Hand-over after the visit to the warehouse integrator

They build goods-to-person picking systems and want a shelf lifting robot to sell inside them. It drives under a storage shelf, lifts it, carries it to a picker and turns it to show another side. Today their pickers walk. They expect to take 2,000 a year.

What it must fit:
- Shelves are 1,000 mm square on four corner legs, 900 mm clear between legs. The underside is 285 mm above the floor. A loaded shelf weighs up to 600 kg.
- Shelves stand on an 1,100 mm grid. The robot must turn on the spot within one cell while the shelf above stays square to its neighbours.
- Each cell has a code label on the floor at its centre, and each shelf has one under its middle. The robot has to read both.
- Charging is at 48 V docks.

What they ask of it:
- Pass under a shelf with at least 20 mm to spare, and carry it with the legs at least 20 mm off the floor.
- Lift in 4 s or less. Turn a full shelf a quarter turn in 3 s or less.
- Travel at 1.5 m/s with a full shelf.
- Run an 8-hour shift between charges.
- Own mass 130 kg, as their mezzanine floors are already well loaded.

The halls are dry but dusty, with sealed concrete. The floor can be 4 mm out of flat under one robot, and joints have steps up to 5 mm. The field is fenced, but service staff do walk in, so they want it assessed to ISO 3691-4.

Cost: they will look at us seriously if it can be built for about 6,000 dollars, bought parts included. Processes and suppliers are ours to choose.

The designer's answer:

**Under a 285 mm shelf**

The shelf's underside fixes the height. I take 255 mm lowered and 60 mm of stroke, so the pads reach 315 mm: 30 mm to spare going under, and 30 mm under the legs when carrying. A body 650 wide and 940 long with bowed ends and rounded corners sweeps a circle just under 1,000 mm, inside the 1,100 cell. A 1,000 mm shelf sweeps 1,414 mm across its corners, so it can't turn with the body. The shelf needs its own turntable.

Both code labels lie on the turning axis. I keep the centre open and put two cameras there back to back, one looking through the floor and one through a window in the lift plate.

**Keeping the drive wheels pressed down**

Two driven wheels at mid-length let it turn on the spot; castors carry the rest. Robot and shelf together weigh about 749 kg, or 7,350 N. Each wheel's motor brake gives 3.2 Nm × 15 / 0.1 m = 480 N at the tread. At a friction of 0.6 the wheel needs 800 N on it to use that.

Sprung wheels between fixed castors are the usual answer. Two wheels pressed down with 800 N each push up with 1,600 N, and the empty robot weighs only 1,460 N, so it would lift off its castors. I let levers share the load instead. Each wheel sits on a 12 mm steel rocker, 175 ahead of the pivot, with a castor 155 behind it. With a full shelf a pivot carries about 2,300 N. The wheel gets 155/330 of that, 1,080 N, plus about 110 N of its own module: 1,190 N, which grips with 710 N.

In front, two castors fixed to a stiff chassis would make four rigid points. On a floor 4 mm out of flat one of them could hang, and the other would take the whole 2,600 N. So they sit on a beam that swings on a lengthwise pin, and the chassis rests on three points. The beam moves 1.48° each way, nearly 10 mm between its castors. The rockers move 3°, or 9 mm at the wheel.

To start a full shelf at 0.5 m/s² with 2% rolling drag takes about 520 N, or 26 Nm a wheel. A 750 W servo on a 15:1 planetary wheel reducer gives 34 Nm and, at 3,000 rpm, 2.1 m/s on a 200 mm wheel. The reducer's own bearings take 4 kN, so the hub bolts straight onto it.

**Lifting round the cameras**

The lift raises the shelf and 37 kg of frame and plate, 6,250 N. A central screw would stand where the cameras look. Four corner screws would work, at about 1,600 N each, but they need four nuts, four thrust bearings and a belt to keep them level. With the cost aim in mind I use two cross shafts with 45 mm cranks, one motor and a tie rod, mostly laser-cut plate. The cranks swing 84° about the horizontal, which gives the 60 mm.

The worst torque is at mid-stroke: 6,250 N × 0.045 m = 281 Nm. That is too much for a 160 Nm gearbox 90 mm across, so a 20-tooth pinion drives a 60-tooth sector on the rear shaft. The gearbox then gives about 100 Nm, losses included, within the 120 Nm I limit it to. A 400 W servo offers 1.27 Nm × 160 = 203 Nm there before losses. The front links stand nearer the centre than the rear ones and take 234/375 of the load, 3,900 N. On a 60 mm lever that puts 3,900 × 45/60 = 2,900 N in the tie rod.

The links lean up to 4.8°, which pushes the frame sideways with 6,250 × tan 4.8° = 525 N. Four C45 posts in dry bushes take that and the shelf's braking; their hardening is still to be specified. Their shoulders and end washers are the hard stops, and two proximity switches mark the ends.

**Turning the shelf**

A sealed slewing ring with a 250 mm bore leaves the view open; a centre pivot would not. A full shelf has an inertia of about 600 × (1² + 1²)/12 = 100 kg m². A quarter turn in 3 s needs about 70 Nm. A second 400 W servo, a 50:1 right-angle gearbox and 6:1 at the ring give 230 Nm and 60°/s. The plate carries no wires, so there is no slip ring.

The plate is 3 mm steel on a ring-shaped hub, with three ribs under each pad. Each pad's 1,470 N acts 154 mm outside the hub, which makes 227 Nm. Over a width of 170 mm a plain sheet would have to be about 9 mm thick to keep to 100 MPa, some 21 kg more, where the ribs add 3 kg. The middle rib takes the most, about 130 Nm. With the 43 mm strip of sheet over its root, its section modulus is 1,390 mm³, which makes 94 MPa.

**Making 2,000 a year**

The chassis is laser-cut steel, welded. Its five lift beds are faced, bored and reamed in one clamping after welding, so heat can't move the shafts out of line. The bearing blocks and motor mount then drop onto dowels.

The lift frame is a gravity die casting in A356. Milled from solid it would start as a 37 kg block for a part of about 5 kg. Wheel hubs are cast the same way, with polyurethane tyres injected onto them. Covers, decks and fascias are moulded PC-ABS. One bumper tool serves both ends and one skirt tool both sides. Pins are case hardened, because the lined bushes run on them dry, which suits the dust.

**Power, stopping and cables**

A 48 V, 25 Ah lithium iron phosphate pack lies across the front and charges through a socket in the rear. Two dual-axis drives feed the four motors. A safety controller reads two stop buttons, the bumper strips and the front laser scanner. It lets the motors brake for up to a second, then cuts torque, contactor and brake supply. If the motors fail to brake, the robot runs on 1.5 m in that second, and the wheel brakes then stop a full load in another 0.9 m if the tyres hold (960 N on 749 kg), within the scanner's 3 m field. A tall load takes weight off the drive wheels in braking, so this is to be tested. Backward there is only the bumper, so speed is held to 0.2 m/s. That isn't safe yet: a carried shelf stands 30 mm out beyond the bumper, and if the motors fail to brake, the robot runs on 200 mm against 25 mm of foam. Nor does anything watch a turning shelf's corners, at 0.7 m/s. Before release, scanners must cover the rear and the shelf's sweep.

Power runs along the right wall and most signals along the left, tied to slots in the steel. Each moving motor's leads are tied on both sides of the joint, so only a short loop flexes.

**Putting it together**

The beam goes in from below. Rockers, motors and wheels follow, then the built-up lift shafts, the lift motor and the posts. The lift frame comes down over the posts with its turning drive, and the ring is bolted on. Boards, covers, battery and decks follow, and the plate is last. Fuses, the battery plug and a brake release are behind a magnetic door at the rear. Changing the pack means taking off the plate and front deck, which I accept for the low height.

**Against the brief**

- Payload 600 kg: the lift's force is met, 7,400 N rated against 6,250. Fatigue isn't shown: the welds at the plate's rib roots, at 94 MPa every lift, and the sector's C45 teeth still have to be worked out.
- Passing under and leg clearance: met, 30 mm each, with 125 mm to the legs on each side (25 with the plate turned across).
- Turning in a cell: met, just under 1,000 mm. The body turns at 23°/s at most, and the turntable can turn the shelf back at 60°/s.
- Lift time: met, 2.7 s at 22 mm/s.
- Quarter turn: met, about 2 s.
- 1.5 m/s loaded: met, 2.1 m/s at the motor's rated speed.
- Floor 4 mm out of flat: met by the beam's and rockers' travel.
- Steps of 5 mm: to be tested. Raising the front takes 2,600 N × 5 mm = 13 J, and at 0.2 m/s the robot carries 15 J, so it should just cross at that creep. Steps of 10 mm are beyond it.
- Reading both labels: the view is open; to be tested in dust.
- 48 V docks: open. The integrator must confirm that the docks charge to the pack's 54.8 V, fit the socket and bridge its two pilot contacts.
- 8-hour shift: 1,200 Wh at an estimated mean of 140 W is 8.6 h. That is thin, and to be tested. A pack aged to 80% gives only 6.9 h, so the pack must grow or the mean draw fall to 120 W.
- 130 kg: missed, at about 149 kg. The welded steel chassis and plate are the price of stiffness at this cost. Before release, either 19 kg must come out or the integrator must confirm that the mezzanines bear 749 kg for robot and full shelf, instead of 730.
- Dust: to be tested. The deck is open round the lift.
- ISO 3691-4: missed as it stands, and still to be assessed. A finger can reach the linkage while the plate is up, and the lowered rim closes to 16 mm above the deck. The robot must be stopped before anyone reaches in. Before release the deck's opening round the lift must also be closed, and the lowering must stop on touch. Two things have to be worked out: a cover that follows the underside of the lift frame from 14 mm above the deck to 46 mm below it, clear of cranks and leads, and where to feel the touch, as the 37 kg of frame and plate press with 360 N by their weight alone.
- 6,000 dollars: not costed; bought parts and processes must still be priced. The single-motor linkage, cut plate, cast frame and shared tools serve it.

One more risk stays open: while the beam swings freely, the support reaches only about 160 mm to each side of centre, so shelves must be loaded evenly. Before release the robot must also sense a lopsided shelf itself and set it down while the legs are barely off the floor. The one lift motor's torque shows only the whole load, so where to measure how it is shared has to be worked out. The limit has to come from an overturning sum and a test with the tallest shelf, braking and turning. The model doesn't have these changes yet: it is still 19 kg too heavy and open round the lift, and it has nothing to stop the lowering on touch, to sense a lopsided shelf or to watch the rear and the shelf's sweep.

design.py (build123d, millimetres) builds the pieces and their assembly, and ends with product, the parts list, where each made piece names the folder of its shop programs. Its other words: bodies: what moves as one, the first standing still; joins: how the copies of a body hold; joints: a tree, each at 0 in the pose drawn; stops: copies that meet at the end of a range; loops: pins that close a linkage; couples: gears, screws, belts and cables; rolls: how it runs on the floor; order: each copy with the way it comes from, and how far; show: about six seconds of the product at work; along: threaded on before the wire is fixed; carries: the load of its use; yearly: how many are made in a year; spec: the ratings, loads, sizes and flows of such a product; drives: what moves each axis; tools: tool points with their payload; unit: two parts of one bought reducer or screw; harnesses: wires and cables with their ends, holds and runs, cut to length. Part 1 of 4:

FILE: design.py
"""Goods-to-person shelf lifting robot, 600 kg class. The display end (rear) faces -y; the lift stands raised."""
import functools
import math

from build123d import *


# ---------------------------------------------------------------- outside
HALF_W, HALF_L = 322, 460  # the skin at the waist
END_R, CORNER_R = 700, 85
LEAN = 3  # the walls lean in, degrees
WALL, COVER_WALL, SEAM, DRAFT = 3, 3.5, 0.5, 1
HEM_Z, WAIST_Z, SHOULDER_Z, DECK_Z = 30, 85, 210, 222
DECK_CHAMFER, DECK_BLEND, COVER_BEVEL = 15, 25, (7, 15)  # the bevel: height, degrees
REAR_BAND_Z, FRONT_BAND_Z = 125, 114
REAR_FASCIA_X = 282
FRONT_FASCIA_Y = (349, 339)  # its side edge, at the band and at the shoulder
NOTCH_R = 8
STEP_Z, STEP_Y = 197, (128, 140)  # the deck comes down beside the arch
FLANGE_W, LEDGE_W = 44, 12
AXLE_Z = 100
ARCH_R, ARCH_LIP_R, ARCH_DEEP = 121, 93, 21
SKIRT_Y = 324
SKIRT_SCREW_Y, SKIRT_SCREW_Z, POCKET_D, POCKET_DEEP = (180, 260), 62, 21, 12
DECK_SCREW_X, DECK_SCREW_Y, WELL_D = 285, (200, 280), 13
OPENING_R, OPENING_X, OPENING_Y = 198, 165, {1: 209, -1: 262}  # the lift comes through the deck here, with no bellows
BUMPER_W, BUMPER_L = 325, 470
BUMPER_RIBS, BUMPER_RIB_R = ((30, 49), (51, 70)), 6
RAIL_INSET, RAIL_T = 15, 2.5  # 25 of soft bumper lie ahead of the rail
STRIP_Z, STRIP_T = (42, 58), 5  # the switch strip runs behind the ribs from end to end
STAY_X, STAY_Y, STAY_Z, STRUT_Z = 140, 389, 147, 190  # where the fascias are screwed on
REAR_STAY_X, REAR_STAY_Y, REAR_STAY_Z = 96, 412, 162
BOSS_D, PILOT_D = 8.4, 3.4
# rear fascia
PANEL_Z = (135, 206)
REAR_STOP, STOP_POCKET_W = (-242, -391, 172), 60
DISPLAY_X, DISPLAY_Z, DISPLAY_W, DISPLAY_H, DISPLAY_T = -143, 172, 110, 64, 9
DISPLAY_POCKET_W, DISPLAY_SCREWS, SCREEN = 116, (84, 44), (97, 55)
RECESS_W, RECESS_Y, BEZEL_W, BEZEL_T = 136, -352, 7, 1
SOCKET_Z, SOCKET_NOSE, SOCKET_SCREWS = 171, (78, 44), (100, 44)
DOOR_X, DOOR_BOSS_X, DOOR_BOSS_Z = (83, 275), (102, 250), 180
MAGNET_D, MAGNET_T, DOOR_DEEP = 8, 3, 12  # two pairs hold the door; a thumb on its lower edge tips the top 7 out
SERVICE_OPENING = (118, 60)  # a hand reaches the fuses, the battery's plug and the brake release
# front fascia
SLOT_X, SLOT_Y, SLOT_Z = 242, 402, (130, 160)
SCANNER_Y, SCANNER_WINDOW = 416, 56
FRONT_STOP = (180, 418, 185)
BUTTON_Z, BUTTONS = 185, {"reset": (100, 440), "main": (0, 447), "start": (-100, 440), "sounder": (-180, 421)}
LIGHT_X, LIGHT_W, LIGHT_Z, LENS_TIP = 279, 18, (118, 230), 17  # the strip runs up over the deck's edge
LENS_T, LIGHT_WINDOW = 2.2, (11, 78)
LIGHT_BOARD_Y, LIGHT_BOSS_X, LIGHT_BOSS_Z = 379, 256, (134, 190)
# turning drive: the deck is cut round it
TURN_CENTRES, TURN_ANGLE = 210, 156
GUIDE_X, SHAFT_Y = 136, {1: 180, -1: -195}

MIN_Z = (Align.CENTER, Align.CENTER, Align.MIN)
SIDES = (1, -1)
CLEAR = {3: 3.4, 4: 4.5, 5: 5.5, 6: 6.6, 8: 9, 10: 11}
PITCH = {3: 0.5, 4: 0.7, 5: 0.8, 6: 1, 8: 1.25, 10: 1.5}


def tan(degrees):
    return math.tan(math.radians(degrees))


def polar(r, degrees, about=(0, 0)):
    return (about[0] + r * math.cos(math.radians(degrees)), about[1] + r * math.sin(math.radians(degrees)))


def ring_of(d, count, start=0, about=(0, 0)):
    return [polar(d / 2, start + 360 * k / count, about) for k in range(count)]


def grid(w, h, about=(0, 0)):
    return [(about[0] + i * w / 2, about[1] + j * h / 2) for i in SIDES for j in SIDES]


def mid(pair):
    return (pair[0] + pair[1]) / 2


def span(pair):
    return abs(pair[1] - pair[0])


def place(origin, z=(0, 0, 1), x=None):
    """A piece's origin, with the way its z and x axes point."""
    return Location(Plane(origin, x_dir=x or ((0, 1, 0) if abs(z[0]) > 0.9 else Vector(1, 0, 0) - Vector(z) * z[0]), z_dir=z))


def block(x, y, z, mode=Mode.ADD):
    """A box feature between the given limits."""
    with Locations((mid(x), mid(y), mid(z))):
        Box(span(x), span(y), span(z), mode=mode)


def rounds(points, d, z, mode=Mode.ADD, plane=Plane.XY):
    """Cylinder features at points of a plane, from z[0] to z[1] along its normal."""
    with Locations(*[plane.location * Location((*p, mid(z))) for p in points]):
        Cylinder(d / 2, span(z), mode=mode)


def holes(points, d, z, plane=Plane.XY):
    rounds(points, d, z, Mode.SUBTRACT, plane)


def slab(x, y, z):
    return Solid.make_box(span(x), span(y), span(z), Plane((min(x), min(y), min(z))))


def plug(x, z, w, h, r, y0, y1, draft=DRAFT):
    """A rounded block along y that is w x h at y0 and narrows toward y1."""
    way = 1 if y1 > y0 else -1
    with BuildPart() as part:
        with BuildSketch(Plane((x, y0, z), x_dir=(1, 0, 0), z_dir=(0, way, 0))):
            Circle(r) if w == h == 2 * r else RectangleRounded(w, h, r)
        extrude(amount=abs(y1 - y0), taper=draft)
    return part.part


def peg(x, z, d, y0, y1, draft=DRAFT):
    return plug(x, z, d, d, d / 2, y0, y1, draft)


@functools.cache
def plan(inset=0, half_w=HALF_W, half_l=HALF_L):
    """The outline from above: straight sides, bowed ends, round corners."""
    with BuildSketch() as outline:
        Rectangle(2 * (half_w - inset), 2 * END_R)
        for end in SIDES:
            with Locations((0, end * (half_l - END_R))):
                Circle(END_R - inset, mode=Mode.INTERSECT)
        fillet([v for v in outline.vertices() if abs(v.X) > half_w - inset - 1], CORNER_R - inset)
    return outline.sketch


@functools.cache
def skin(inset, z0, z1):
    """The leaning outer body between two heights."""
    return Solid.make_loft([(Plane.XY.offset(z) * plan(inset + (z - WAIST_Z) * tan(LEAN))).wire() for z in (z0, (z0 + z1) / 2, z1)])


def upright(inset, z0, z1, *size):
    with BuildPart() as body:
        with BuildSketch(Plane.XY.offset(z0)):
            add(plan(inset, *size))
        extrude(amount=z1 - z0)
    return body.part


def skin_y(x, z, inset=0):
    """How far out the bowed end lies at x and z."""
    return HALF_L - END_R + math.sqrt((END_R - inset - (z - WAIST_Z) * tan(LEAN)) ** 2 - x * x)


def across(points, corners=(), r=0):
    """A side outline (y, z) drawn right across the body."""
    with BuildPart() as part:
        with BuildSketch(Plane.YZ) as outline:
            Polygon(*points, align=None)
            if corners:
                fillet([v for v in outline.vertices() if any(math.dist((v.X, v.Y), points[k]) < 0.01 for k in corners)], r)
        extrude(amount=END_R, both=True)
    return part.part


def notch(end, gap=0):
    """What the orange cover leaves open for the fascia."""
    top = DECK_Z + 8
    if end > 0:
        y0, y1 = FRONT_FASCIA_Y
        y_top = y0 + (y1 - y0) * (top - FRONT_BAND_Z) / (SHOULDER_Z - FRONT_BAND_Z)
        return across([(y0 + gap, FRONT_BAND_Z + gap), (END_R, FRONT_BAND_Z + gap), (END_R, top), (y_top + gap, top)], [0], NOTCH_R - gap)
    x0, x1 = REAR_FASCIA_X - gap, REAR_FASCIA_X - gap + (top - REAR_BAND_Z) * tan(DRAFT)
    with BuildPart() as part:
        with BuildSketch(Plane.XZ.offset(SKIRT_Y)) as outline:
            Polygon((-x0, REAR_BAND_Z + gap), (x0, REAR_BAND_Z + gap), (x1, top), (-x1, top), align=None)
            fillet(outline.vertices().group_by(Axis.Y)[0], WALL - gap)
        extrude(amount=HALF_W)
    return part.part


def step_down(gap=0):
    y0, y1 = STEP_Y[0] - gap, 2 * STEP_Y[1] - STEP_Y[0] - gap
    return across([(-y0, STEP_Z + gap), (y0, STEP_Z + gap), (y1, 2 * SHOULDER_Z - STEP_Z), (-y1, 2 * SHOULDER_Z - STEP_Z)])


def arch_room():
    """What the covers leave open for the two wheel arches."""
    r = ARCH_R + 2 * SEAM
    edge = polar(r, LEAN, (0, AXLE_Z))
    foot = edge[0] + edge[1] * tan(LEAN)
    with BuildPart() as part:
        with BuildSketch(Plane.YZ.offset(HALF_W - ARCH_DEEP - SEAM)):
            with BuildLine():
                ThreePointArc(edge, (0, AXLE_Z + r), (-edge[0], edge[1]))
                Polyline((-edge[0], edge[1]), (-foot, 0), (foot, 0), edge)
            make_face()
        extrude(amount=2 * ARCH_DEEP)
        mirror(about=Plane.YZ)
    return part.part


def half(end, start=SEAM):
    return slab((-END_R, END_R), (end * start, end * END_R), (0, END_R))


def deck_screws(end):
    return [(s * DECK_SCREW_X, end * y) for s in SIDES for y in DECK_SCREW_Y]


def cover_body(end):
    knee = SHOULDER_Z - COVER_BEVEL[0]
    with BuildPart() as body:
        add(skin(0, WAIST_Z, knee))
        with BuildSketch(Plane.XY.offset(knee)):
            add(plan((knee - WAIST_Z) * tan(LEAN)))
        extrude(amount=COVER_BEVEL[0], taper=COVER_BEVEL[1])
        add(notch(end), mode=Mode.SUBTRACT)
        add(step_down(), mode=Mode.SUBTRACT)
    return body.part


def cover(end):
    """The orange wall round one end, with a flange under the deck and a ledge under the fascia."""
    band_z = FRONT_BAND_Z if end > 0 else REAR_BAND_Z
    with BuildPart() as room:
        add(skin(COVER_WALL, WAIST_Z - 1, SHOULDER_Z - WALL))
        add(upright(FLANGE_W, STEP_Z - 1, DECK_Z))
        add(skin(COVER_WALL, STEP_Z + 1, DECK_Z) & slab((-END_R, END_R), (-STEP_Y[1] - 10, STEP_Y[1] + 10), (0, END_R)))
        ledge = slab((10 - REAR_FASCIA_X, REAR_FASCIA_X - 10), (end * (FRONT_FASCIA_Y[0] + NOTCH_R), end * END_R), (band_z - WALL, band_z + 1))
        add(ledge - upright(LEDGE_W, WAIST_Z, DECK_Z), mode=Mode.SUBTRACT)
    with BuildPart() as part:
        add(cover_body(end))
        add(room.part, mode=Mode.SUBTRACT)
        add(arch_room(), mode=Mode.SUBTRACT)
        add(half(end), mode=Mode.INTERSECT)
        holes(deck_screws(end), CLEAR[6], (SHOULDER_Z - WALL - 1, DECK_Z))
    return part.part


def make_front_cover():
    return cover(1)


def make_rear_cover():
    return cover(-1)


def deck_body(wall=0, foot=STEP_Z - 2):
    """The top with its chamfered and blended edge; with wall, the room under it."""
    edge = (SHOULDER_Z + WALL - WAIST_Z) * tan(LEAN)
    with BuildPart() as body:
        with BuildSketch(Plane.XY.offset(SHOULDER_Z + WALL - wall / 2)):
            add(plan(edge + wall - wall / 2 * tan(LEAN)))
        extrude(amount=DECK_Z - SHOULDER_Z - WALL - wall / 2, taper=math.degrees(math.atan2(DECK_CHAMFER, DECK_Z - SHOULDER_Z - WALL)))
        fillet(body.edges().group_by(Axis.Z)[-1], DECK_BLEND - wall)
        add(skin(wall, foot - wall, SHOULDER_Z + WALL - wall / 2))
    return body.part


def deck_wells(end, wall=0):
    with BuildPart() as wells:
        with Locations(*[(x, y, SHOULDER_Z + WALL - wall) for x, y in deck_screws(end)]):
            Cone(WELL_D / 2 + wall * 0.8 - 0.5, WELL_D / 2 + wall * 0.8, DECK_Z - SHOULDER_Z - WALL + wall / 2, align=MIN_Z)
    return wells.part


def deck_opening(end):
    with BuildSketch() as opening:
        add(lever_arm((0, 0), OPENING_R, polar(TURN_CENTRES - 12, TURN_ANGLE), 64))
        RectangleRounded(2 * OPENING_X, 2 * OPENING_Y[end], 28)
    return opening.sketch


def deck(end):
    rib_y = (OPENING_Y[end] + 8, 335, 400)
    with BuildPart() as part:
        add(deck_body())
        add(deck_body(WALL), mode=Mode.SUBTRACT)
        add(slab((-END_R, END_R), (-END_R, END_R), (0, SHOULDER_Z)) - step_down(SEAM), mode=Mode.SUBTRACT)
        add(arch_room(), mode=Mode.SUBTRACT)
        add(half(end), mode=Mode.INTERSECT)
        with BuildSketch(Plane.XY.offset(DECK_Z - WALL).reverse()):  # ribs
            with Locations(*[(0, -end * y) for y in rib_y]):
                Rectangle(2 * OPENING_R, 1.8)
        extrude(amount=6, taper=DRAFT)
        add(deck_wells(end, WALL))
        add(deck_wells(end), mode=Mode.SUBTRACT)
        holes(deck_screws(end), CLEAR[5], (STEP_Z, DECK_Z))
        extrude(Plane.XY.offset(STEP_Z) * deck_opening(end), amount=40, mode=Mode.SUBTRACT)
        if end > 0:
            with BuildSketch(Plane.XY.offset(SHOULDER_Z - 1)):  # for the tips of the light strips
                with Locations(*[(s * LIGHT_X, STAY_Y) for s in SIDES]):
                    Rectangle(LIGHT_W + SEAM, 60)
                add(plan(LENS_TIP + SEAM), mode=Mode.SUBTRACT)
            extrude(amount=20, mode=Mode.SUBTRACT)
    return part.part


def make_front_deck():
    return deck(1)


def make_rear_deck():
    return deck(-1)


SKIRT_SCREWS = [(s * y, SKIRT_SCREW_Z) for s in SIDES for y in SKIRT_SCREW_Y]


def skirt_body(wall=0):
    """Drawn lying: x along the robot, y up, the show face at z = 0. With wall, the room behind it."""
    deep = ARCH_DEEP + wall
    with BuildPart() as body:
        with BuildSketch(Plane.XY.offset(-deep)):
            with Locations((0, AXLE_Z)):
                Circle(ARCH_R - wall)
            with Locations((0, HEM_Z + wall)):
                Rectangle(2 * SKIRT_Y, AXLE_Z, align=(Align.CENTER, Align.MAX), mode=Mode.SUBTRACT)
                RectangleRounded(2 * (SKIRT_Y - wall), WAIST_Z - SEAM - HEM_Z - 2 * wall, 5 - wall, align=(Align.CENTER, Align.MIN))
        extrude(amount=ARCH_DEEP)
        draft([f for f in body.faces() if abs(f.normal_at().Z) < 0.5], Plane.XY.offset(-deep), DRAFT)
        with BuildSketch(Plane.XY.offset(1).reverse()):
            with Locations(*[(x, -y) for x, y in SKIRT_SCREWS]):
                Circle(POCKET_D / 2 + wall * 0.8)
        extrude(amount=POCKET_DEEP + 1 + wall, taper=LEAN, mode=Mode.SUBTRACT)
    return body.part


def make_side_skirt():
    with BuildPart() as part:
        add(skirt_body())
        add(skirt_body(WALL), mode=Mode.SUBTRACT)
        holes([(0, AXLE_Z)], 2 * ARCH_LIP_R, (-WALL, 1))
        with BuildSketch(Plane.XY.offset(-ARCH_DEEP - 1)):  # the lower rim stops short of the tyre
            with Locations((0, AXLE_Z)):
                Circle(ARCH_R - 9)
        extrude(amount=ARCH_DEEP + 1 - WALL, taper=DRAFT, mode=Mode.SUBTRACT)
        block((4 - SKIRT_Y, SKIRT_Y - 4), (0, HEM_Z + 8), (-ARCH_DEEP - 1, -POCKET_DEEP - 2), Mode.SUBTRACT)
        holes(SKIRT_SCREWS, CLEAR[6], (-ARCH_DEEP, 0))
    return part.part


def bumper_body():
    with BuildPart() as body:
        for z0, z1 in BUMPER_RIBS:
            rib = upright(0, z0, z1, BUMPER_W, BUMPER_L)
            add(rib.fillet(BUMPER_RIB_R, rib.edges().filter_by(Plane.XY)))
        add(upright(0, BUMPER_RIBS[0][1] - 7, BUMPER_RIBS[1][0] + 7, HALF_W + 0.5, BUMPER_L - 4))
        add(upright(0, HEM_Z + 0.5, WAIST_Z - SEAM))
    return body.part


def make_bumper():
    with BuildPart() as part:
        add(bumper_body())
        add(upright(RAIL_INSET, 0, DECK_Z), mode=Mode.SUBTRACT)
        add(half(1, SKIRT_Y + 2 * SEAM), mode=Mode.INTERSECT)
        add(upright(RAIL_INSET - STRIP_T, STRIP_Z[0] - 3, STRIP_Z[1] + 3), mode=Mode.SUBTRACT)
    return part.part


DISPLAY_TURN = math.degrees(math.asin(DISPLAY_X / END_R))
DISPLAY_OUT = Vector(*polar(1, DISPLAY_TURN - 90), 0)
DISPLAY_PLANE = Plane(Vector(DISPLAY_X, -skin_y(DISPLAY_X, PANEL_Z[1]), DISPLAY_Z) - DISPLAY_OUT * (DISPLAY_T + 2), x_dir=(*polar(1, DISPLAY_TURN), 0), z_dir=DISPLAY_OUT)
DOOR_SEATS = [(x, -skin_y(x, DOOR_BOSS_Z) + 16, DOOR_BOSS_Z) for x in DOOR_BOSS_X]


def rear_pockets(wall=0):
    """Stop button pocket, display pocket, charging recess and door recess; with wall, their backs."""
    z, h = mid(PANEL_Z), span(PANEL_Z) + 2 * wall
    display = plug(DISPLAY_X + 1, z, DISPLAY_POCKET_W + 2 * wall, h, 3 + wall, -HALF_L, -STAY_Y).split(DISPLAY_PLANE.offset(-wall), Keep.TOP)
    door = plug(mid(DOOR_X), z, span(DOOR_X) + 2 * wall, h, 4 + wall, -HALF_L, RECESS_Y) - skin(DOOR_DEEP + wall, WAIST_Z, DECK_Z)
    return [plug(REAR_STOP[0], z, STOP_POCKET_W + 2 * wall, h, 6 + wall, -HALF_L, REAR_STOP[1] + wall), display,
            plug(0, z, RECESS_W + 2 * wall, h, 5 + wall, -HALF_L, RECESS_Y + wall), door,
            *[peg(x, z, BOSS_D + 3 + 2 * wall, y - 24, y + wall) for x, y, z in DOOR_SEATS]]


def front_pockets(wall=0):
    """Scanner slot, button pockets and the light strips' channels; with wall, their backs."""
    return [plug(0, mid(SLOT_Z), 2 * (SLOT_X + wall), span(SLOT_Z) + 2 * wall, 8 + wall, HALF_L + 1, SLOT_Y - wall, 2),
            plug(FRONT_STOP[0], FRONT_STOP[2], 58 + 2 * wall, 41 + 2 * wall, 19 + wall, HALF_L - 16, FRONT_STOP[1] - wall),
            *[peg(x, BUTTON_Z, 26 + 2 * wall, y + 16, y - wall) for x, y in BUTTONS.values()],
            *[light_slot(side, wall) - skin(LENS_T + wall, WAIST_Z, LIGHT_Z[1] + 10) for side in SIDES]]


POCKET_WALL = 2.5


def fascia_body(end):
    with BuildPart() as body:
        add(skin(0, WAIST_Z, DECK_Z))
        add(half(end, SKIRT_Y - 20), mode=Mode.INTERSECT)
        for pocket in (front_pockets if end > 0 else rear_pockets)():
            add(pocket, mode=Mode.SUBTRACT)
    return body.part


def fascia(end, bosses):
    """The black end panel: a skin with pockets, and screw bosses (x, y of the end face, z, size, pilot, y of the pilot's end)."""
    pockets = front_pockets if end > 0 else rear_pockets
    inner = skin(WALL / 2, WAIST_Z, SHOULDER_Z - SEAM)
    with BuildPart() as part:
        add(skin(0, WAIST_Z, SHOULDER_Z - SEAM))
        add(skin(WALL, WAIST_Z - 1, DECK_Z), mode=Mode.SUBTRACT)
        add(notch(end, SEAM), mode=Mode.INTERSECT)
        if end < 0:  # the bezel round the charging recess
            bezel = plug(0, mid(PANEL_Z), RECESS_W + 2 * BEZEL_W, span(PANEL_Z) + 2 * BEZEL_W, 9, -REAR_STAY_Y, -HALF_L - 2) & skin(-BEZEL_T, WAIST_Z, SHOULDER_Z - SEAM)
            add(bezel - inner)
        for back in pockets(POCKET_WALL):
            add(back & inner)
        for x, y, z, d, _, _ in bosses:
            add(peg(x, z, d + 2 * (HALF_L - abs(y)) * tan(DRAFT / 2), end * HALF_L, y, DRAFT / 2) & inner)
        for pocket in pockets():
            add(pocket, mode=Mode.SUBTRACT)
        for x, y, z, _, pilot, floor in bosses:
            add(peg(x, z, pilot, y, floor, DRAFT / 2), mode=Mode.SUBTRACT)
    return part.part


def make_rear_fascia():
    with BuildPart() as part:
        add(fascia(-1, [(s * REAR_STAY_X, -REAR_STAY_Y, REAR_STAY_Z, BOSS_D, PILOT_D, -REAR_STAY_Y - 20) for s in SIDES]))
        holes([(REAR_STOP[0], REAR_STOP[2])], 22.3, (-REAR_STOP[1] - 5, -REAR_STOP[1] + 1), Plane.XZ)  # IEC 60947-5-1 panel hole
        holes(grid(*SOCKET_SCREWS, (0, SOCKET_Z)), CLEAR[4], (-RECESS_Y - 5, -RECESS_Y + 1), Plane.XZ)
        add(plug(0, SOCKET_Z, SOCKET_NOSE[0] + 1, SOCKET_NOSE[1] + 1, 6, RECESS_Y - 1, RECESS_Y + 5, 0), mode=Mode.SUBTRACT)
        for u, v in grid(*DISPLAY_SCREWS):
            at = DISPLAY_PLANE.from_local_coords((u, v, -POCKET_WALL / 2))
            add(peg(at.X, at.Z, 3.8, at.Y - 4, at.Y + 4, 0), mode=Mode.SUBTRACT)
        add(plug(DISPLAY_PLANE.origin.X, DISPLAY_Z + 6, 36, 22, 3, -HALF_L, -STAY_Y, 0), mode=Mode.SUBTRACT)  # the display's socket
        add(plug(mid(DOOR_BOSS_X), mid(PANEL_Z), *SERVICE_OPENING, 5, -HALF_L, -STAY_Y, 0), mode=Mode.SUBTRACT)
    return part.part


def light_slot(side, grow=0):
    return plug(side * LIGHT_X, mid(LIGHT_Z), LIGHT_W + 2 * grow, span(LIGHT_Z) + 2 * grow, 4.5 + grow, STAY_Y + 24, LIGHT_BOARD_Y - 14)


def make_front_fascia():
    bosses = [(s * STAY_X, STAY_Y, STAY_Z, BOSS_D, PILOT_D, SLOT_Y - 1.5) for s in SIDES]
    bosses += [(s * LIGHT_BOSS_X, LIGHT_BOARD_Y, z, 6, 2.4, LIGHT_BOARD_Y + 22) for s in SIDES for z in LIGHT_BOSS_Z]
    with BuildPart() as part:
        add(fascia(1, bosses))
        add(peg(FRONT_STOP[0], FRONT_STOP[2], 22.3, FRONT_STOP[1] + 1, FRONT_STOP[1] - 5, 0), mode=Mode.SUBTRACT)  # IEC 60947-5-1 panel hole
        for x, y in BUTTONS.values():
            add(peg(x, BUTTON_Z, 16.2, y + 1, y - 5, 0), mode=Mode.SUBTRACT)
        add(plug(0, SLOT_Z[0] + 9, SCANNER_WINDOW, 36, 3, STAY_Y, SCANNER_Y + SCANNER_WINDOW / 2), mode=Mode.SUBTRACT)
        for side in SIDES:
            add(plug(side * LIGHT_X, mid(LIGHT_BOSS_Z), *LIGHT_WINDOW, 3, LIGHT_BOARD_Y, STAY_Y + 24), mode=Mode.SUBTRACT)
            for w, h in ((11, 1.5), (1.5, 16)):  # a cross of ribs takes the blow on the buttons to the stay
                add(plug(side * STAY_X, STRUT_Z, w, h, 0.5, STAY_Y, HALF_L, -DRAFT / 2) & skin(WALL / 2, WAIST_Z, DECK_Z))
    return part.part


def make_service_door():
    with BuildPart() as part:
        add(skin(0, WAIST_Z, DECK_Z))
        add(skin(POCKET_WALL, WAIST_Z - 1, DECK_Z + 1), mode=Mode.SUBTRACT)
        add(plug(mid(DOOR_X), mid(PANEL_Z), span(DOOR_X) - 4, span(PANEL_Z) - 4, 3, -HALF_L, RECESS_Y, 0), mode=Mode.INTERSECT)
        for x, y, z in DOOR_SEATS:
            add(peg(x, z, BOSS_D + 1.6, y - 20, y - 2 * MAGNET_T) & skin(1, WAIST_Z, DECK_Z))
            add(peg(x, z, MAGNET_D - 3, y - 2 * MAGNET_T, y - 13, DRAFT / 2), mode=Mode.SUBTRACT)
    return part.part


def lens(side):
    with BuildPart() as part:
        add(light_slot(side, -0.2) & deck_body(0, WAIST_Z))
        add(deck_body(LENS_T, WAIST_Z), mode=Mode.SUBTRACT)
        add(upright(LENS_TIP, STEP_Z, LIGHT_Z[1]), mode=Mode.SUBTRACT)
    return part.part


def make_right_lens():
    return lens(1)


def make_left_lens():
    return lens(-1)


# ---------------------------------------------------------------- chassis, all of it
FLOOR_Z, STEEL, SHEET, BED_T, MOUNT_BED_T = 25, 5, 3, 8, 13
BED_Z, MOUNT_Z = HEM_Z + BED_T, HEM_Z + MOUNT_BED_T  # the five beds are milled in one set-up, after welding
BED_X, MOUNT_BED_W = (88, 160), 144
FLOOR_RIB_X, FLOOR_RIB_T, FLOOR_RIB_Z, FLOOR_RIB_DIP = 76, 8, 68, (42, 59)  # on two ribs, 600 kg moves no guide post more than 0.16
WALL_X, WALL_TOP = 235, 204
BRIDGE_Y, BRIDGE_L, BRIDGE_Z, BRIDGE_T, SHELF_Z, SHELF_T = 260, 140, 95, 5, 115, 4  # the rear shelf stands clear over the rockers' castors
CASTOR_X, CASTOR_Y, CASTOR_BOLTS, CASTOR_TRAIL = {1: 190, -1: 210}, 330, 66, 20  # loaded, they take sills of 5 at a creep
CASTOR_D, CASTOR_W = {1: 60, -1: 70}, {1: 55, -1: 50}  # the front pair is lower and wider, to stand under its beam
CASTOR_SIDE, CASTOR_PLATE, CASTOR_HEAD = 84, 6.5, 19
CASTOR_Z = {e: CASTOR_D[e] + CASTOR_HEAD for e in SIDES}
CASTOR_WELL_X, CASTOR_WELL_D = 85, 126
# The front castors hang on a beam that swings on a lengthwise pin, so the chassis rests on three points: this pin and the two rocker pivots.
BEAM_HALF, BEAM_W, BEAM_Z, BEAM_PIVOT_Z = CASTOR_X[1] + CASTOR_SIDE / 2, 104, CASTOR_Z[1] + STEEL, 57
BEAM_SWING = math.degrees(math.asin((BRIDGE_Z - BRIDGE_T - BEAM_Z) / BEAM_HALF))  # its tips meet the bridge beside the side walls
BEAM_FLANGE, BEAM_NOTCH = ((20, 49), (165, 25), (BEAM_HALF, 25)), (42, 42, 10)  # a flange's edge: x, depth; the notches clear the battery's screws
BEAM_HUB_D, BEAM_HUB_HOLE, BEAM_HUB_L = 25, 25.25, BRIDGE_L - BRIDGE_T - STEEL - 3
BEAM_WELL_R, HUB_NOTCH = 40, (32, BEAM_HUB_L + 5)  # the beam goes in from below
BRIDGE_WEB = ((24, BRIDGE_Z - BRIDGE_T - HEM_Z), (50, 32), (WALL_X - STEEL, 10))  # its lower edge: x, depth
PACK_SCREWS = [(s * 218, y) for s in SIDES for y in (315, 345)]  # battery at the front, tray at the rear
CENTRE_SCREWS = [(s * 40, 378) for s in SIDES]
STAY_FOOT, REAR_STAY_FOOT = [[(k * 10, 15 + y - STAY_Y) for k in SIDES] for y in (STAY_Y, REAR_STAY_Y)]
STAY_SCREWS, REAR_STAY_SCREWS = [[(s * x + u, STAY_Y - v) for s in SIDES for u, v in STAY_FOOT] for x in (STAY_X, REAR_STAY_X)]
WALL_END = -REAR_STOP[1] - POCKET_WALL - SEAM - STEEL  # a plate here takes the blow on the rear stop button
COVER_BRACKET_SCREWS = [(mid(DECK_SCREW_Y) + k * 30, 186) for k in SIDES]
WALL_TIES, LEAD_TIES, TIE_SLOT, TIE_BAR = ((-225, 164), (-90, 190), (20, 190), (125, 190), (225, 164)), ((62, 172), (-62, 172), (-284, 164)), (8, 5), 8
STAY_TIE_Z, MAST_TIE_Z, TIE_MOUNT, TIE_MOUNT_X = 27, 135, (25, 6), 168
WINDOW_D, SHROUD_FLANGE, SHROUD_SCREWS = 60, (92, 66), [(s * 39, 0) for s in SIDES]
SHROUD_BORE, SHROUD_H, SHROUD_WALL = 56.4, 76, 1.6
# Drive modules. Each rocker is a bogie with the drive wheel ahead of its pivot and a rear castor behind it, so the
# wheels carry a third of the weight on any floor: 250 N each empty, 1190 N under a full shelf.
TRACK, TYRE_W, TYRE_EDGE_R, RIM_D = 580, 50, 5, 185
PIVOT, ROCKER_X, ROCKER_T, ROCKER_SWING = (-175, 87), 250, 12, 3
PIVOT_LUG_X, ROCKER_HUB_D, ROCKER_HUB_L = 283.5, 30, 40.5
PIVOT_LUG, PIVOT_LUG_FOOT, PIVOT_LUG_TOE, ACCESS_D = (44, 85), (-115, 55), 8, 12  # the long foot takes the side forces of wheel and castor
KEEPER, KEEPER_ROOT, KEEPER_SCREWS = (38, 20), 11, [(s * 11, 17) for s in SIDES]  # an axle holder after DIN 15058
STOP_PIN, STOP_PIN_D = (86, 87), 10
TAIL_Z, TAIL_H, TAIL_SCREWS = 126, 32, [-CASTOR_Y + k * 28 for k in (-1, 0, 1)]
CASTOR_BRACKET_T, CASTOR_BRACKET_W = 8, 88
CASTOR_BRACKET_X = ROCKER_X + ROCKER_T + CASTOR_BRACKET_T
REDUCER_X, REDUCER_SPIGOT, REDUCER_L = 244, 104, 54
REDUCER_SCREWS, WHEEL_BOLTS, WHEEL_PILOT = ring_of(120, 6), ring_of(85, 6, 30), 40
HUB_X, WEB_T = REDUCER_X + REDUCER_L, 8
CAP_D, CAP_H, CAP_SCREWS = 110, 11.5, ring_of(68, 6)[1:]
MARKER, MARKER_R, MARKER_T, MARKER_ANGLE = (44, 19), 23, 2, -60
# servo motors: flange, length, pilot, bolt circle, screw, shaft, shaft length
SERVO_750, SERVO_400, SERVO_FLANGE, SERVO_BOX = (80, 150, 70, 90, 6, 19, 32), (60, 125, 50, 70, 5, 14, 28), 8, 14
STROKE, SHAFT_Z, CRANK_R, LEVER_R, LINK_L, PIN_BACK = 60, 118, 45, 60, 72, 39
SWING = math.degrees(math.asin(STROKE / 2 / CRANK_R))
CRANK_PIN, LEVER_PIN = polar(CRANK_R, 180 - SWING), polar(LEVER_R, 270 - SWING)
LINK_ANGLE = math.degrees(math.acos((-PIN_BACK - CRANK_PIN[0]) / LINK_L))
FORK_Z = SHAFT_Z + polar(LINK_L, LINK_ANGLE, CRANK_PIN)[1]
CRANK_X, CRANK_T, LINK_X, LINK_T, ROD_T, EYE_R = 46, 20, 67.2, 15, 12, 16
FORK_X, FORK_GAP, FORK_R, FORK_DROP = (48, 101), (65.5, 83.5), 19, 16
PIN_D, PIN_PLAY, BUSH_D, PIN_HEAD = 16, 0.04, 18, (20, 3)
PIN_GRIPS = {"fork": 54, "crank": 36.6, "rod": 33.6}
SHAFT_D, SECTOR_BORE, JOURNAL_D, BEARING_D, BEARING_W = 30, 35, 25, 52, 15
BEARING_SEAT = BEARING_D - 0.02  # N7
BLOCK_X, BLOCK_T, BLOCK_R, BLOCK_FOOT, BLOCK_SCREW, BLOCK_DOWEL = 92, 20, 34, (104, 12), 43, 18
DOWEL, DOWEL_HOLE, DOWEL_DEEP = (6, 20), 6.05, 14
CIRCLIPS = {16: (15.2, 1, 2.2), 30: (28.6, 1.5, 3.5), 35: (33, 1.5, 3.9)}  # DIN 471: groove, thickness, width
KEYS = {30: (8, 7, 4), 35: (10, 8, 5)}  # DIN 6885: width, height, depth in the shaft
PINION_BORE, SPLINE_D, SPLINE_W, SPLINES, OUTPUT_D = 21, 25, 5, 6, 30  # ISO 14, 6 x 21 x 25: 80 MPa on the flanks at most
LIFT_MODULE, SECTOR_TEETH, PINION_TEETH, BACKLASH, SECTOR_HALF = 2.5, 60, 20, 0.12, 57
SECTOR_X, SECTOR_T, LIFT_PINION_X, LIFT_PINION_T = 6, 25, 4, 29
LIFT_MOTOR_Y = SHAFT_Y[-1] + LIFT_MODULE * (SECTOR_TEETH + PINION_TEETH) / 2
MOUNT_X, MOUNT, MOUNT_W, MOUNT_PILOT = 0, (65, 130, 12), 118, 60  # a length of steel angle
MOUNT_SKIM, GUSSET_Y, GUSSET = 1, 33, (50, 32)  # sole and gearbox face are skimmed once the gussets are in
MOUNT_T = MOUNT[2] - MOUNT_SKIM
MOUNT_SCREWS, MOUNT_DOWELS = grid(33, 104, (38.5, 0)), [(41, s * 18) for s in SIDES]
HOOD_HALF, HOOD_DEEP, HOOD_SCREWS = 33, 41, [(0, 43), (43, -20)]  # the hood round the lift pinion
GEARBOX_SCREWS, LIFT_GEARBOX_D, LIFT_GEARBOX_L = ring_of(70, 4, 45), 90, 95
FRAME_Z, FRAME_T, FRAME_R, FRAME_HOLE_R, CAST_DRAFT = FORK_Z + FORK_DROP, 20, 163, 100, 2
GUIDE_D, GUIDE_BUSH, GUIDE_BOSS, GUIDE_DROP, GUIDE_BORE_L = 20, (23, 25), 46, 56, 30
POST_D, POST_SEAT, GUIDE_PLAY = 36, (36.05, 1.5), 0.35  # each post stands in a bored seat; the play takes up the floor's flexing
POST_Z = BED_Z - POST_SEAT[1]
GUIDES = [(s * GUIDE_X, SHAFT_Y[e]) for e in SIDES for s in SIDES]
POST_SHOULDER = FRAME_Z - GUIDE_DROP - STROKE - POST_Z
POST_L = POST_SHOULDER + STROKE + GUIDE_BORE_L
WASHER, PIN_PRESS = (28, 4), 0.03
SWITCH_X, SWITCH_L = -25, 40
SWITCH_Y = SHAFT_Y[-1] + CRANK_PIN[0]
SWITCH_SCREWS = [(SWITCH_X + d, SWITCH_Y - 2) for d in (15, 27)]
# turntable
TURN_MODULE, RING_TEETH, RING_H, RING_STEP = 3, 120, 22, 6
RING_BORE, RING_PILOT, RING_RACE = 250, 262, 309
RING_SCREWS, PLATE_SCREWS = ring_of(282, 8, 22.5), ring_of(332, 12)
TURN_AT, TURN_PAD, TURN_PILOT = polar(TURN_CENTRES, TURN_ANGLE), 72, 50
TURN_PINION_Z, TURN_PINION_T, TURN_RECESS = FRAME_T + 2, 23, (30, 7.5)
TURN_INPUT = (47, -51)
HOME_AT = polar(113, 112)
GUARD_R, GUARD_T, GUARD_H, GUARD_FEET, GUARD_SCREW_R, FOOT_T = (189, 38), 1.5, 26, (90, 200, 330), 174, 2
LID_R, LID_X = 186, 165
PLATE_W, PLATE_L, PLATE_T, PLATE_HOLE, PLATE_HUB, RIB_H = 600, 850, 3, 180, (352, 312, 25), 22
PLATE_RIM_H, PLATE_PANE = 11, (204, 4)  # lowered, the rim stays 16 above the deck
PLATE_Z = FRAME_Z + FRAME_T + RING_STEP + RING_H + PLATE_HUB[2]
PLATE_SINK = 13.44  # ISO 10642 M6
RIB_L, RIB_T, RIB_ANGLES = 205, 10, [e * 90 + s * a for e in SIDES for s in SIDES for a in (21, 35, 49)]
EYE_BOLTS = ring_of(332, 4, 45)  # tapped M8, to hoist the robot
PAD, PAD_R, PADS = (130, 170, 3), 30, grid(380, 540)
# electrics
CAMERA, CAMERA_Z, CAMERA_SCREWS = (60, 70, 36), (132, 172), [(s * 18, 53) for s in SIDES]
CABLE_POST, HANGER, MAST, MAST_FOOT = (145, -72), (24, 97), (160, 97), [(s * 8, 16) for s in SIDES]  # the turntable's leads cross from hanger to mast
POST_SCREWS = [(CABLE_POST[0] + u, CABLE_POST[1] - v) for u, v in REAR_STAY_FOOT] + [(MAST[0] + u, MAST[1] + v) for u, v in MAST_FOOT]
HANGER_SCREWS, HANGER_TAP = [(HANGER[0] + u, HANGER[1] + v) for u, v in REAR_STAY_FOOT], 15
CAMERA_TAPS = [(s * 20, 0) for s in SIDES]
BOX, BOX_SCREWS = (120, 40, 80), grid(104, 60, (0, -40))  # servo drives and computer
LEFT_DRIVE, RIGHT_DRIVE, COMPUTER = [place((s * (WALL_X - BOX[1] / 2), y, 117), x=(0, -s, 0)) for s, y in ((-1, -198), (1, 165), (1, -198))]
RESISTOR_AT, RESISTOR, RESISTOR_FEET = (139, 70), (98, 47, 26), (58, 37)
RESISTOR_SCREWS = grid(*RESISTOR_FEET, RESISTOR_AT)
SAFETY_AT, SAFETY, SAFETY_EARS = (185, 75), (90, 70, 36), [(s * 55, 14) for s in SIDES]
SAFETY_SCREWS = [(SAFETY_AT[0] + u, SAFETY_AT[1] + v) for u, v in SAFETY_EARS]
BATTERY_X, BATTERY_Y, BATTERY_H, BATTERY_FOOT = 205, (230, 362), 115, 4.5
TRAY_T, TRAY_Y, TRAY_H = 2, (260, 366), 80
TRAY_TIES, GROMMET, GROMMET_HOLE = {"power": ((25, 160), (-125, 160)), "bus": ((-25, 182), (125, 182))}, (6, 137), 20
BOARD, BOARD_R, BOARD_T, BOARD_SCREWS, STANDOFF_L = (136, 88), 3, 1.6, grid(126, 78) + [(0, s * 39) for s in SIDES], 10
BOARD_AT, BOARD_Z = {s: (s * 141, -319) for s in SIDES}, SHELF_Z + STANDOFF_L
LIGHT_BOARD = ((-26, 32), 76)
CONTACTOR_AT, CONTACTOR_SCREW, ANTENNA_AT = (0, -300), 30, (222, -295)


def board_screws(side):
    return [(BOARD_AT[side][0] + u, BOARD_AT[side][1] + v) for u, v in BOARD_SCREWS]


CONTACTOR_SCREWS = [(CONTACTOR_AT[0] + s * CONTACTOR_SCREW, CONTACTOR_AT[1]) for s in SIDES]
TRAY_STANDOFFS = board_screws(1) + board_screws(-1) + CONTACTOR_SCREWS + [ANTENNA_AT]
TRAY_SCREWS = [(x, -y) for x, y in PACK_SCREWS]
TRAY_NOTCHES = [((-66, 66), (83, 120))] + [((s * 165, s * 240), (-TRAY_H, 10)) for s in SIDES]  # for the socket bracket, and for cables at both ends of the flange


def box_screws(where):
    return [(where * Location((u, 0, v))).position for u, v in BOX_SCREWS]


def plain(points, size):
    return [(*p, CLEAR[size], "cut") for p in points]


def tapped(points, size):
    return [(*p, size, "tap") for p in points]


def drilled(points, size):
    return [(*p, CLEAR[size], "drill") for p in points]


def reamed(points, d):
    return [(*p, d, "ream") for p in points]


def block_screws(end, y=BLOCK_SCREW):
    return grid(2 * BLOCK_X + BLOCK_T, 2 * y, (0, SHAFT_Y[end]))


def on_mount(points):
    return [(MOUNT_X - u, LIFT_MOTOR_Y + v) for u, v in points]


def castor_screws(end):
    return [p for s in SIDES for p in grid(CASTOR_BOLTS, CASTOR_BOLTS, (s * CASTOR_X[end], end * CASTOR_Y))]


def tie_slots(z):
    return [(0, z + k * 6, *TIE_SLOT) for k in SIDES]


BED_DOWELS = block_screws(1, BLOCK_DOWEL) + block_screws(-1, BLOCK_DOWEL) + on_mount(MOUNT_DOWELS)
TIP_HOLES = [(x, y) for x, y in castor_screws(1) if abs(x) > CASTOR_X[1]]  # the bridge clears the tips of the beam's outer screws
# round holes of the flat pieces: x, y, diameter, how it is made
HOLES = {
    "base plate": tapped(CAMERA_SCREWS + POST_SCREWS + SWITCH_SCREWS, 5) + tapped(SHROUD_SCREWS + RESISTOR_SCREWS, 4) + [(0, 0, WINDOW_D, "cut")] + [(*p, 22, "cut") for p in GUIDES]
    + plain(block_screws(1) + block_screws(-1) + on_mount(MOUNT_SCREWS) + BED_DOWELS, 10),
    "side wall": reamed([PIVOT], PIN_D) + tapped([(e * y, z) for e in SIDES for y, z in COVER_BRACKET_SCREWS], 5) + tapped(SAFETY_SCREWS, 4)
    + [(p.Y, p.Z, 5, "cut") for where in (LEFT_DRIVE, RIGHT_DRIVE) for p in box_screws(where)] + [(*p, 56, "cut") for p in ((165, 77), (165, 148), (-98, 112), (-155, 160))],
    "block bed": tapped([(BLOCK_X + BLOCK_T / 2, s * BLOCK_SCREW) for s in SIDES], 8) + reamed([(BLOCK_X + BLOCK_T / 2, s * BLOCK_DOWEL) for s in SIDES], DOWEL[0] - PIN_PRESS) + plain([(GUIDE_X, 0)], 10),
    "mount bed": tapped(MOUNT_SCREWS, 8) + reamed(MOUNT_DOWELS, DOWEL[0] - PIN_PRESS),
    "pivot lug": reamed([(0, PIVOT[1] - HEM_Z)], PIN_D) + tapped([(u, PIVOT[1] - HEM_Z + v) for u, v in KEEPER_SCREWS], 5)
    + [(p.Y - PIVOT[0], p.Z - HEM_Z, ACCESS_D, "cut") for p in box_screws(COMPUTER) if p.Z < PIVOT[1]],
    "bridge web": reamed([(0, BRIDGE_Z - BRIDGE_T - BEAM_PIVOT_Z)], PIN_D),
    "castor beam": tapped([(x, y - CASTOR_Y) for x, y in castor_screws(1)], 6) + [((k + 0.5) * 68, 0, 56, "cut") for k in range(-3, 3)],
    "skirt plate": tapped([(y - mid(SKIRT_SCREW_Y), SKIRT_SCREW_Z - HEM_Z) for y in SKIRT_SCREW_Y], 5),
    "stop backing": [(0, REAR_STOP[2] - SHELF_Z, 36, "cut")],
    "link": reamed([(0, 0), (LINK_L, 0)], BUSH_D),
    "tie rod": reamed([(0, 0), (SHAFT_Y[1] - SHAFT_Y[-1], 0)], BUSH_D),
}

# folded brackets: thickness, width, foot, height, holes in the foot (x, y), holes in the upright (x, z), windows in the upright (x, z, w, h)
BRACKETS = {
    "castor bridge": (BRIDGE_T, 2 * (WALL_X + 2 * STEEL), BRIDGE_L, BRIDGE_Z - HEM_Z, [(x, y - BRIDGE_Y, d, how) for x, y, d, how in plain(TIP_HOLES, 10) + tapped(PACK_SCREWS + STAY_SCREWS + CENTRE_SCREWS, 5)]
                      + [(x, 62, 84, "cut") for x in (-147, -49, 49, 147)],
                      reamed([(0, BRIDGE_Z - BEAM_PIVOT_Z)], PIN_D) + tapped([(u, BRIDGE_Z - BEAM_PIVOT_Z - v) for u, v in KEEPER_SCREWS], 5), []),
    "rear shelf": (SHELF_T, 2 * (WALL_X + STEEL), 140, SHELF_Z - HEM_Z, tapped([(x, y - BRIDGE_Y) for x, y in PACK_SCREWS + REAR_STAY_SCREWS + CENTRE_SCREWS], 5)
                   + [(x, 58, 84, "cut") for x in (-150, -50, 50, 150)], [], []),
    "castor bracket": (CASTOR_BRACKET_T, CASTOR_BRACKET_W, 104, TAIL_Z + 15 - CASTOR_Z[-1], tapped(grid(CASTOR_BOLTS, CASTOR_BOLTS, (0, CASTOR_BRACKET_X - CASTOR_X[-1])), 6),
                       drilled([(y + CASTOR_Y, TAIL_Z - CASTOR_Z[-1]) for y in TAIL_SCREWS], 8), []),
    "cover bracket": (STEEL, 98, 55, 30, tapped([(y - mid(DECK_SCREW_Y), DECK_SCREW_X - WALL_X - STEEL) for y in DECK_SCREW_Y], 5) + [(s * 17, 35, 27, "cut") for s in SIDES],
                      plain([(y - mid(DECK_SCREW_Y), SHOULDER_Z - WALL - z) for y, z in COVER_BRACKET_SCREWS], 5), []),
    "front stay": (STEEL, 48, 25, 104, drilled(STAY_FOOT, 5), [(0, STAY_Z - BRIDGE_Z, 5, "cut")], tie_slots(STAY_TIE_Z)),
    "rear stay": (SHEET, 40, 45, 57, plain(REAR_STAY_FOOT, 5), [(0, REAR_STAY_Z - SHELF_Z, 5, "cut")], tie_slots(STAY_TIE_Z)),
    "cable mast": (SHEET, 32, 24, MAST_TIE_Z + 14, plain(MAST_FOOT, 5), [], tie_slots(MAST_TIE_Z)),
    "socket bracket": (SHEET, 124, 42, 88, plain([(x, y + RECESS_Y + POCKET_WALL + SHEET) for x, y in CENTRE_SCREWS], 5),
                       plain(grid(*SOCKET_SCREWS, (0, SOCKET_Z - SHELF_Z)), 4), [(0, SOCKET_Z - SHELF_Z, SOCKET_NOSE[0] + 1, SOCKET_NOSE[1] + 1)]),
    "camera bracket": (SHEET, 56, 28, 156, plain([(x, y - CAMERA[1] / 2) for x, y in CAMERA_SCREWS], 5), plain([(x, z - HEM_Z) for z in CAMERA_Z for x, _ in CAMERA_TAPS], 4), []),
    "board tray": (TRAY_T, 2 * WALL_X - 10, span(TRAY_Y), TRAY_H, [(-x, -y - TRAY_Y[0], d, "cut") for points, d in ((TRAY_SCREWS, CLEAR[5]), (TRAY_STANDOFFS, 4.2)) for x, y in points],
                   [(-GROMMET[0], GROMMET[1] - SHELF_Z, GROMMET_HOLE, "cut")], [(-x, z - SHELF_Z + k * 6, 8, 4) for ties in TRAY_TIES.values() for x, z in ties for k in SIDES]),
    "switch bracket": (SHEET, 24, 34, 130, plain([(0, x - SWITCH_X) for x, _ in SWITCH_SCREWS], 5), [(-2, SHAFT_Z - HEM_Z + k * STROKE / 2, 8.2, "cut") for k in SIDES], []),
}


def pierce(table, z, plane=Plane.XY):
    for d in sorted({h[2] for h in table}):
        holes([h[:2] for h in table if h[2] == d], d, z, plane)


def lead_in(part, d, size=0.5):
    """Chamfers both mouths of the bores of that diameter."""
    chamfer([e for e in part.edges().filter_by(GeomType.CIRCLE) if abs(2 * e.radius - d) < 0.001 and e.is_closed], size)


def bend_radius(t):
    return 1.5 * t if t > BRIDGE_T else t


def bracket(name):
    """A folded angle: the foot lies on z = 0 and runs along +y, the upright's outer face is y = 0."""
    t, width, foot, height, foot_holes, upright_holes, windows = BRACKETS[name]
    with BuildPart() as part:
        with BuildSketch(Plane.YZ) as section:
            Polygon((0, 0), (foot, 0), (foot, t), (t, t), (t, height), (0, height), align=None)
            fillet(section.vertices().sort_by_distance((t, t))[0], bend_radius(t))
            fillet(section.vertices().sort_by_distance((0, 0))[0], bend_radius(t) + t)
        extrude(amount=width / 2, both=True)
        fillet(part.edges().filter_by(Axis.Z).group_by(Axis.Y)[-1] + part.edges().filter_by(Axis.Y).group_by(Axis.Z)[-1], t)
        pierce(foot_holes, (0, t))
        pierce(upright_holes, (-t, 0), Plane.XZ)
        for x, z, w, h in windows:
            add(plug(x, z, w, h, 1.5, 0, t, 0), mode=Mode.SUBTRACT)
    return part.part


def make_castor_bridge():
    return bracket("castor bridge")


def bellied(edge):
    """An outline that is straight along y = 0 and deepest in the middle; edge is the right half of its far side."""
    points = [*edge, (edge[-1][0], 0)]
    with BuildSketch() as outline:
        Polygon(*points[::-1], *[(-x, y) for x, y in points], align=None)
        fillet([v for v in outline.vertices() if v.Y > 1], 8)
    return outline.sketch


def make_bridge_web():
    """It carries the front end of the beam's pin out to the side walls."""
    with BuildPart() as part:
        extrude(bellied(BRIDGE_WEB), amount=STEEL)
        pierce(HOLES["bridge web"], (0, STEEL))
    return part.part


def make_castor_beam():
    """A folded channel, drawn on its back."""
    r = bend_radius(STEEL)
    with BuildPart() as part:
        with BuildSketch(Plane.YZ):
            RectangleRounded(BEAM_W, BEAM_W, r + STEEL, align=(Align.CENTER, Align.MIN))
            with Locations((0, STEEL)):
                RectangleRounded(BEAM_W - 2 * STEEL, BEAM_W, r, align=(Align.CENTER, Align.MIN), mode=Mode.SUBTRACT)
        extrude(amount=BEAM_HALF, both=True)
        extrude(Plane.XZ * bellied(BEAM_FLANGE), amount=BEAM_W, both=True, mode=Mode.INTERSECT)
        with BuildSketch():
            with Locations(*[(s * BEAM_HALF, 0) for s in SIDES]):
                RectangleRounded(*BEAM_NOTCH)
        extrude(amount=STEEL, mode=Mode.SUBTRACT)
        pierce(HOLES["castor beam"], (0, STEEL))
        holes([(0, BEAM_Z - BEAM_PIVOT_Z)], BEAM_HUB_HOLE, (-BEAM_W, BEAM_W), Plane.XZ)
    return part.part


def make_cover_bracket():
    return bracket("cover bracket")


def make_rear_shelf():
    return bracket("rear shelf")


def make_castor_bracket():
    return bracket("castor bracket")


def make_cable_mast():
    return bracket("cable mast")


def make_front_stay():
    return bracket("front stay")


def make_rear_stay():
    return bracket("rear stay")


def make_socket_bracket():
    return bracket("socket bracket")


def make_camera_bracket():
    return bracket("camera bracket")


def make_switch_bracket():
    return bracket("switch bracket")


def make_base_plate():
    with BuildPart() as part:
        with BuildSketch():
            add(plan(RAIL_INSET))
            with Locations(*[(s * (WALL_X + STEEL + 56), 0) for s in SIDES]):
                RectangleRounded(100, 220, 10, mode=Mode.SUBTRACT)  # wheel bays
            well = (CASTOR_WELL_X, CASTOR_X[-1])
            with Locations(*[(s * mid(well), -CASTOR_Y) for s in SIDES]):
                SlotCenterToCenter(span(well), CASTOR_WELL_D, mode=Mode.SUBTRACT)
            with Locations((0, CASTOR_Y)):
                RectangleRounded(2 * CASTOR_X[1] + CASTOR_WELL_D, CASTOR_WELL_D, BEAM_WELL_R, mode=Mode.SUBTRACT)
                RectangleRounded(*HUB_NOTCH, 2, mode=Mode.SUBTRACT)
        extrude(amount=STEEL)
        pierce(HOLES["base plate"], (0, STEEL))
    return part.part


def make_side_wall():
    front = [(BRIDGE_Y, HEM_Z), (BRIDGE_Y, BRIDGE_Z), (WALL_END, BRIDGE_Z), (WALL_END, 118), (330, 128), (300, WALL_TOP)]
    rear = [(-290, WALL_TOP), (-305, 140), (-WALL_END, 140), (-WALL_END, SHELF_Z), (-BRIDGE_Y, SHELF_Z), (-BRIDGE_Y, HEM_Z)]
    travel = 2 * (STOP_PIN[0] - PIVOT[0]) * math.sin(math.radians(ROCKER_SWING))
    with BuildPart() as part:
        with BuildSketch() as outline:
            Polygon(*front, *rear, align=None)
            fillet([v for v in outline.vertices() if v.Y > SHELF_Z + 1], 8)
            with Locations((0, AXLE_Z)):
                RectangleRounded(98, 110, 8, mode=Mode.SUBTRACT)  # wheel motor
            with Locations(STOP_PIN):
                RectangleRounded(STOP_PIN_D + 4, STOP_PIN_D + travel, 3, mode=Mode.SUBTRACT)  # ends the rocker's swing
            with Locations(*[(y, z + k * (TIE_BAR + TIE_SLOT[1]) / 2) for y, z in WALL_TIES + LEAD_TIES for k in SIDES]):
                RectangleRounded(*TIE_SLOT, 1.5, mode=Mode.SUBTRACT)  # cable ties
        extrude(amount=STEEL)
        pierce(HOLES["side wall"], (0, STEEL))
    return part.part


def make_floor_rib():
    """It dips where the wheel motor is drawn out of its reducer."""
    y, z = FLOOR_RIB_DIP
    dip = [(y + 12, FLOOR_RIB_Z), (y, z), (-y, z), (-y - 12, FLOOR_RIB_Z)]
    with BuildPart() as part:
        with BuildSketch():
            Polygon((-BRIDGE_Y, HEM_Z), (BRIDGE_Y, HEM_Z), (BRIDGE_Y, BRIDGE_Z - 2 * BRIDGE_T), (SHAFT_Y[1], FLOOR_RIB_Z), *dip, (-BRIDGE_Y, FLOOR_RIB_Z), align=None)
        extrude(amount=FLOOR_RIB_T)
    return part.part


def make_block_bed():
    """It carries a bearing block and a guide post."""
    with BuildPart() as part:
        add(flat(span(BED_X), BLOCK_FOOT[0] + 6, 6, BED_T, HOLES["block bed"], (mid(BED_X), 0)))
        holes([(GUIDE_X, 0)], POST_SEAT[0], (BED_T - POST_SEAT[1], BED_T))
    return part.part


def make_mount_bed():
    return flat(MOUNT_BED_W, MOUNT_W, 6, MOUNT_BED_T, HOLES["mount bed"])


def standing_plate(name, width, height, r):
    with BuildPart() as part:
        with BuildSketch() as outline:
            Rectangle(width, height, align=(Align.CENTER, Align.MIN))
            fillet(outline.vertices().group_by(Axis.Y)[-1], r)
        extrude(amount=STEEL)
        pierce(HOLES[name], (0, STEEL))
    return part.part


def make_pivot_lug():
    """A driver reaches the cases' lower screws through its foot."""
    (width, height), (heel, toe) = PIVOT_LUG, PIVOT_LUG_FOOT
    with BuildPart() as part:
        with BuildSketch() as outline:
            Polygon((heel, 0), (toe, 0), (toe, PIVOT_LUG_TOE), (width / 2, PIVOT[1] - HEM_Z), (width / 2, height), (-width / 2, height), (heel, PIVOT_LUG_TOE), align=None)
            fillet([v for v in outline.vertices() if v.Y > 1], 8)
        extrude(amount=STEEL)
        pierce(HOLES["pivot lug"], (0, STEEL))
    return part.part


def make_stop_backing():
    return standing_plate("stop backing", 50, 82, 12)


def make_skirt_plate():
    with BuildPart() as part:
        add(standing_plate("skirt plate", 106, 45, 6))
        with BuildSketch():  # a driver passes here to the drives' screws
            with Locations((0, 18)):
                SlotOverall(72, 22)
        extrude(amount=STEEL, mode=Mode.SUBTRACT)
    return part.part


def rolled_strip(inset, start, height, *size):
    with BuildPart() as part:
        add(upright(inset, 0, height, *size))
        add(upright(inset + RAIL_T, 0, height, *size), mode=Mode.SUBTRACT)
        add(half(1, start), mode=Mode.INTERSECT)
    return part.part


RAIL_START, RAIL_H = SKIRT_Y + SEAM, WAIST_Z - HEM_Z - 1
LEAD_ANGLE, LEAD_HOLE = 8, 12  # the switch strip's lead and plug go through the rail here


def make_bumper_rail():
    with BuildPart() as part:
        add(rolled_strip(RAIL_INSET, RAIL_START, RAIL_H))
        for side in SIDES:
            radial = Plane((0, HALF_L - END_R, mid(STRIP_Z) - HEM_Z), z_dir=(*polar(1, 90 + side * LEAD_ANGLE), 0))
            holes([(0, 0)], LEAD_HOLE, (END_R - 20, END_R), radial)
    return part.part


# ---------------------------------------------------------------- turned pieces: radius, length along the axis
def turned(profile):
    with BuildPart() as part:
        with BuildSketch(Plane.XZ):
            Polygon(*profile, align=None)
        revolve(axis=Axis.Z)
    return part.part


def groove(d, z):
    """The corners of a circlip groove that starts at z."""
    root, t, _ = CIRCLIPS[d]
    return [(d / 2, z), (root / 2, z), (root / 2, z + t + 0.1), (d / 2, z + t + 0.1)]


def pin_profile(grip):
    r, head = (PIN_D - PIN_PLAY) / 2, PIN_HEAD[0] / 2
    return [(0, -PIN_HEAD[1]), (head, -PIN_HEAD[1]), (head, 0), (r, 0), *[(min(x, r), z) for x, z in groove(PIN_D, grip)], (r, grip + 2.7), (r - 0.8, grip + 3.5), (0, grip + 3.5)]


def keeper_groove(z):
    return (z - 0.1, z + SHEET + 0.1)


def kept_pin(keeper_z):
    """A pivot pin from its tip, with a groove for the keeper."""
    start, stop = keeper_groove(keeper_z)
    return [(0, 0), (PIN_R - 0.4, 0), (PIN_R, 0.4), (PIN_R, start), (KEEPER_ROOT / 2, start), (KEEPER_ROOT / 2, stop), (PIN_R, stop), (PIN_R, keeper_z + 8), (0, keeper_z + 8)]


def make_fork_pin():
    return turned(pin_profile(PIN_GRIPS["fork"]))


def make_crank_pin():
    return turned(pin_profile(PIN_GRIPS["crank"]))


def make_rod_pin():
    return turned(pin_profile(PIN_GRIPS["rod"]))


HUB_START = WALL_X + STEEL + 1.5
HUB_COLLAR = ROCKER_X + ROCKER_T - HUB_START
ROCKER_HUB = [(BUSH_D / 2 + 0.5, 0), (14, 0), (ROCKER_HUB_D / 2 - 0.025, 2), (ROCKER_HUB_D / 2 - 0.025, HUB_COLLAR), (17, HUB_COLLAR), (17, ROCKER_HUB_L - 0.5), (16.5, ROCKER_HUB_L),
              (BUSH_D / 2 + 0.5, ROCKER_HUB_L), (BUSH_D / 2, ROCKER_HUB_L - 0.5), (BUSH_D / 2, 0.5)]  # 0.05 of play in the rocker; welded on both sides, then reamed
PIN_R, KEEPER_Z = (PIN_D - PIN_PLAY) / 2, PIVOT_LUG_X + STEEL - WALL_X - 0.3
BEAM_KEEPER_Z = BRIDGE_L + 2  # the tip stands clear of the bridge web
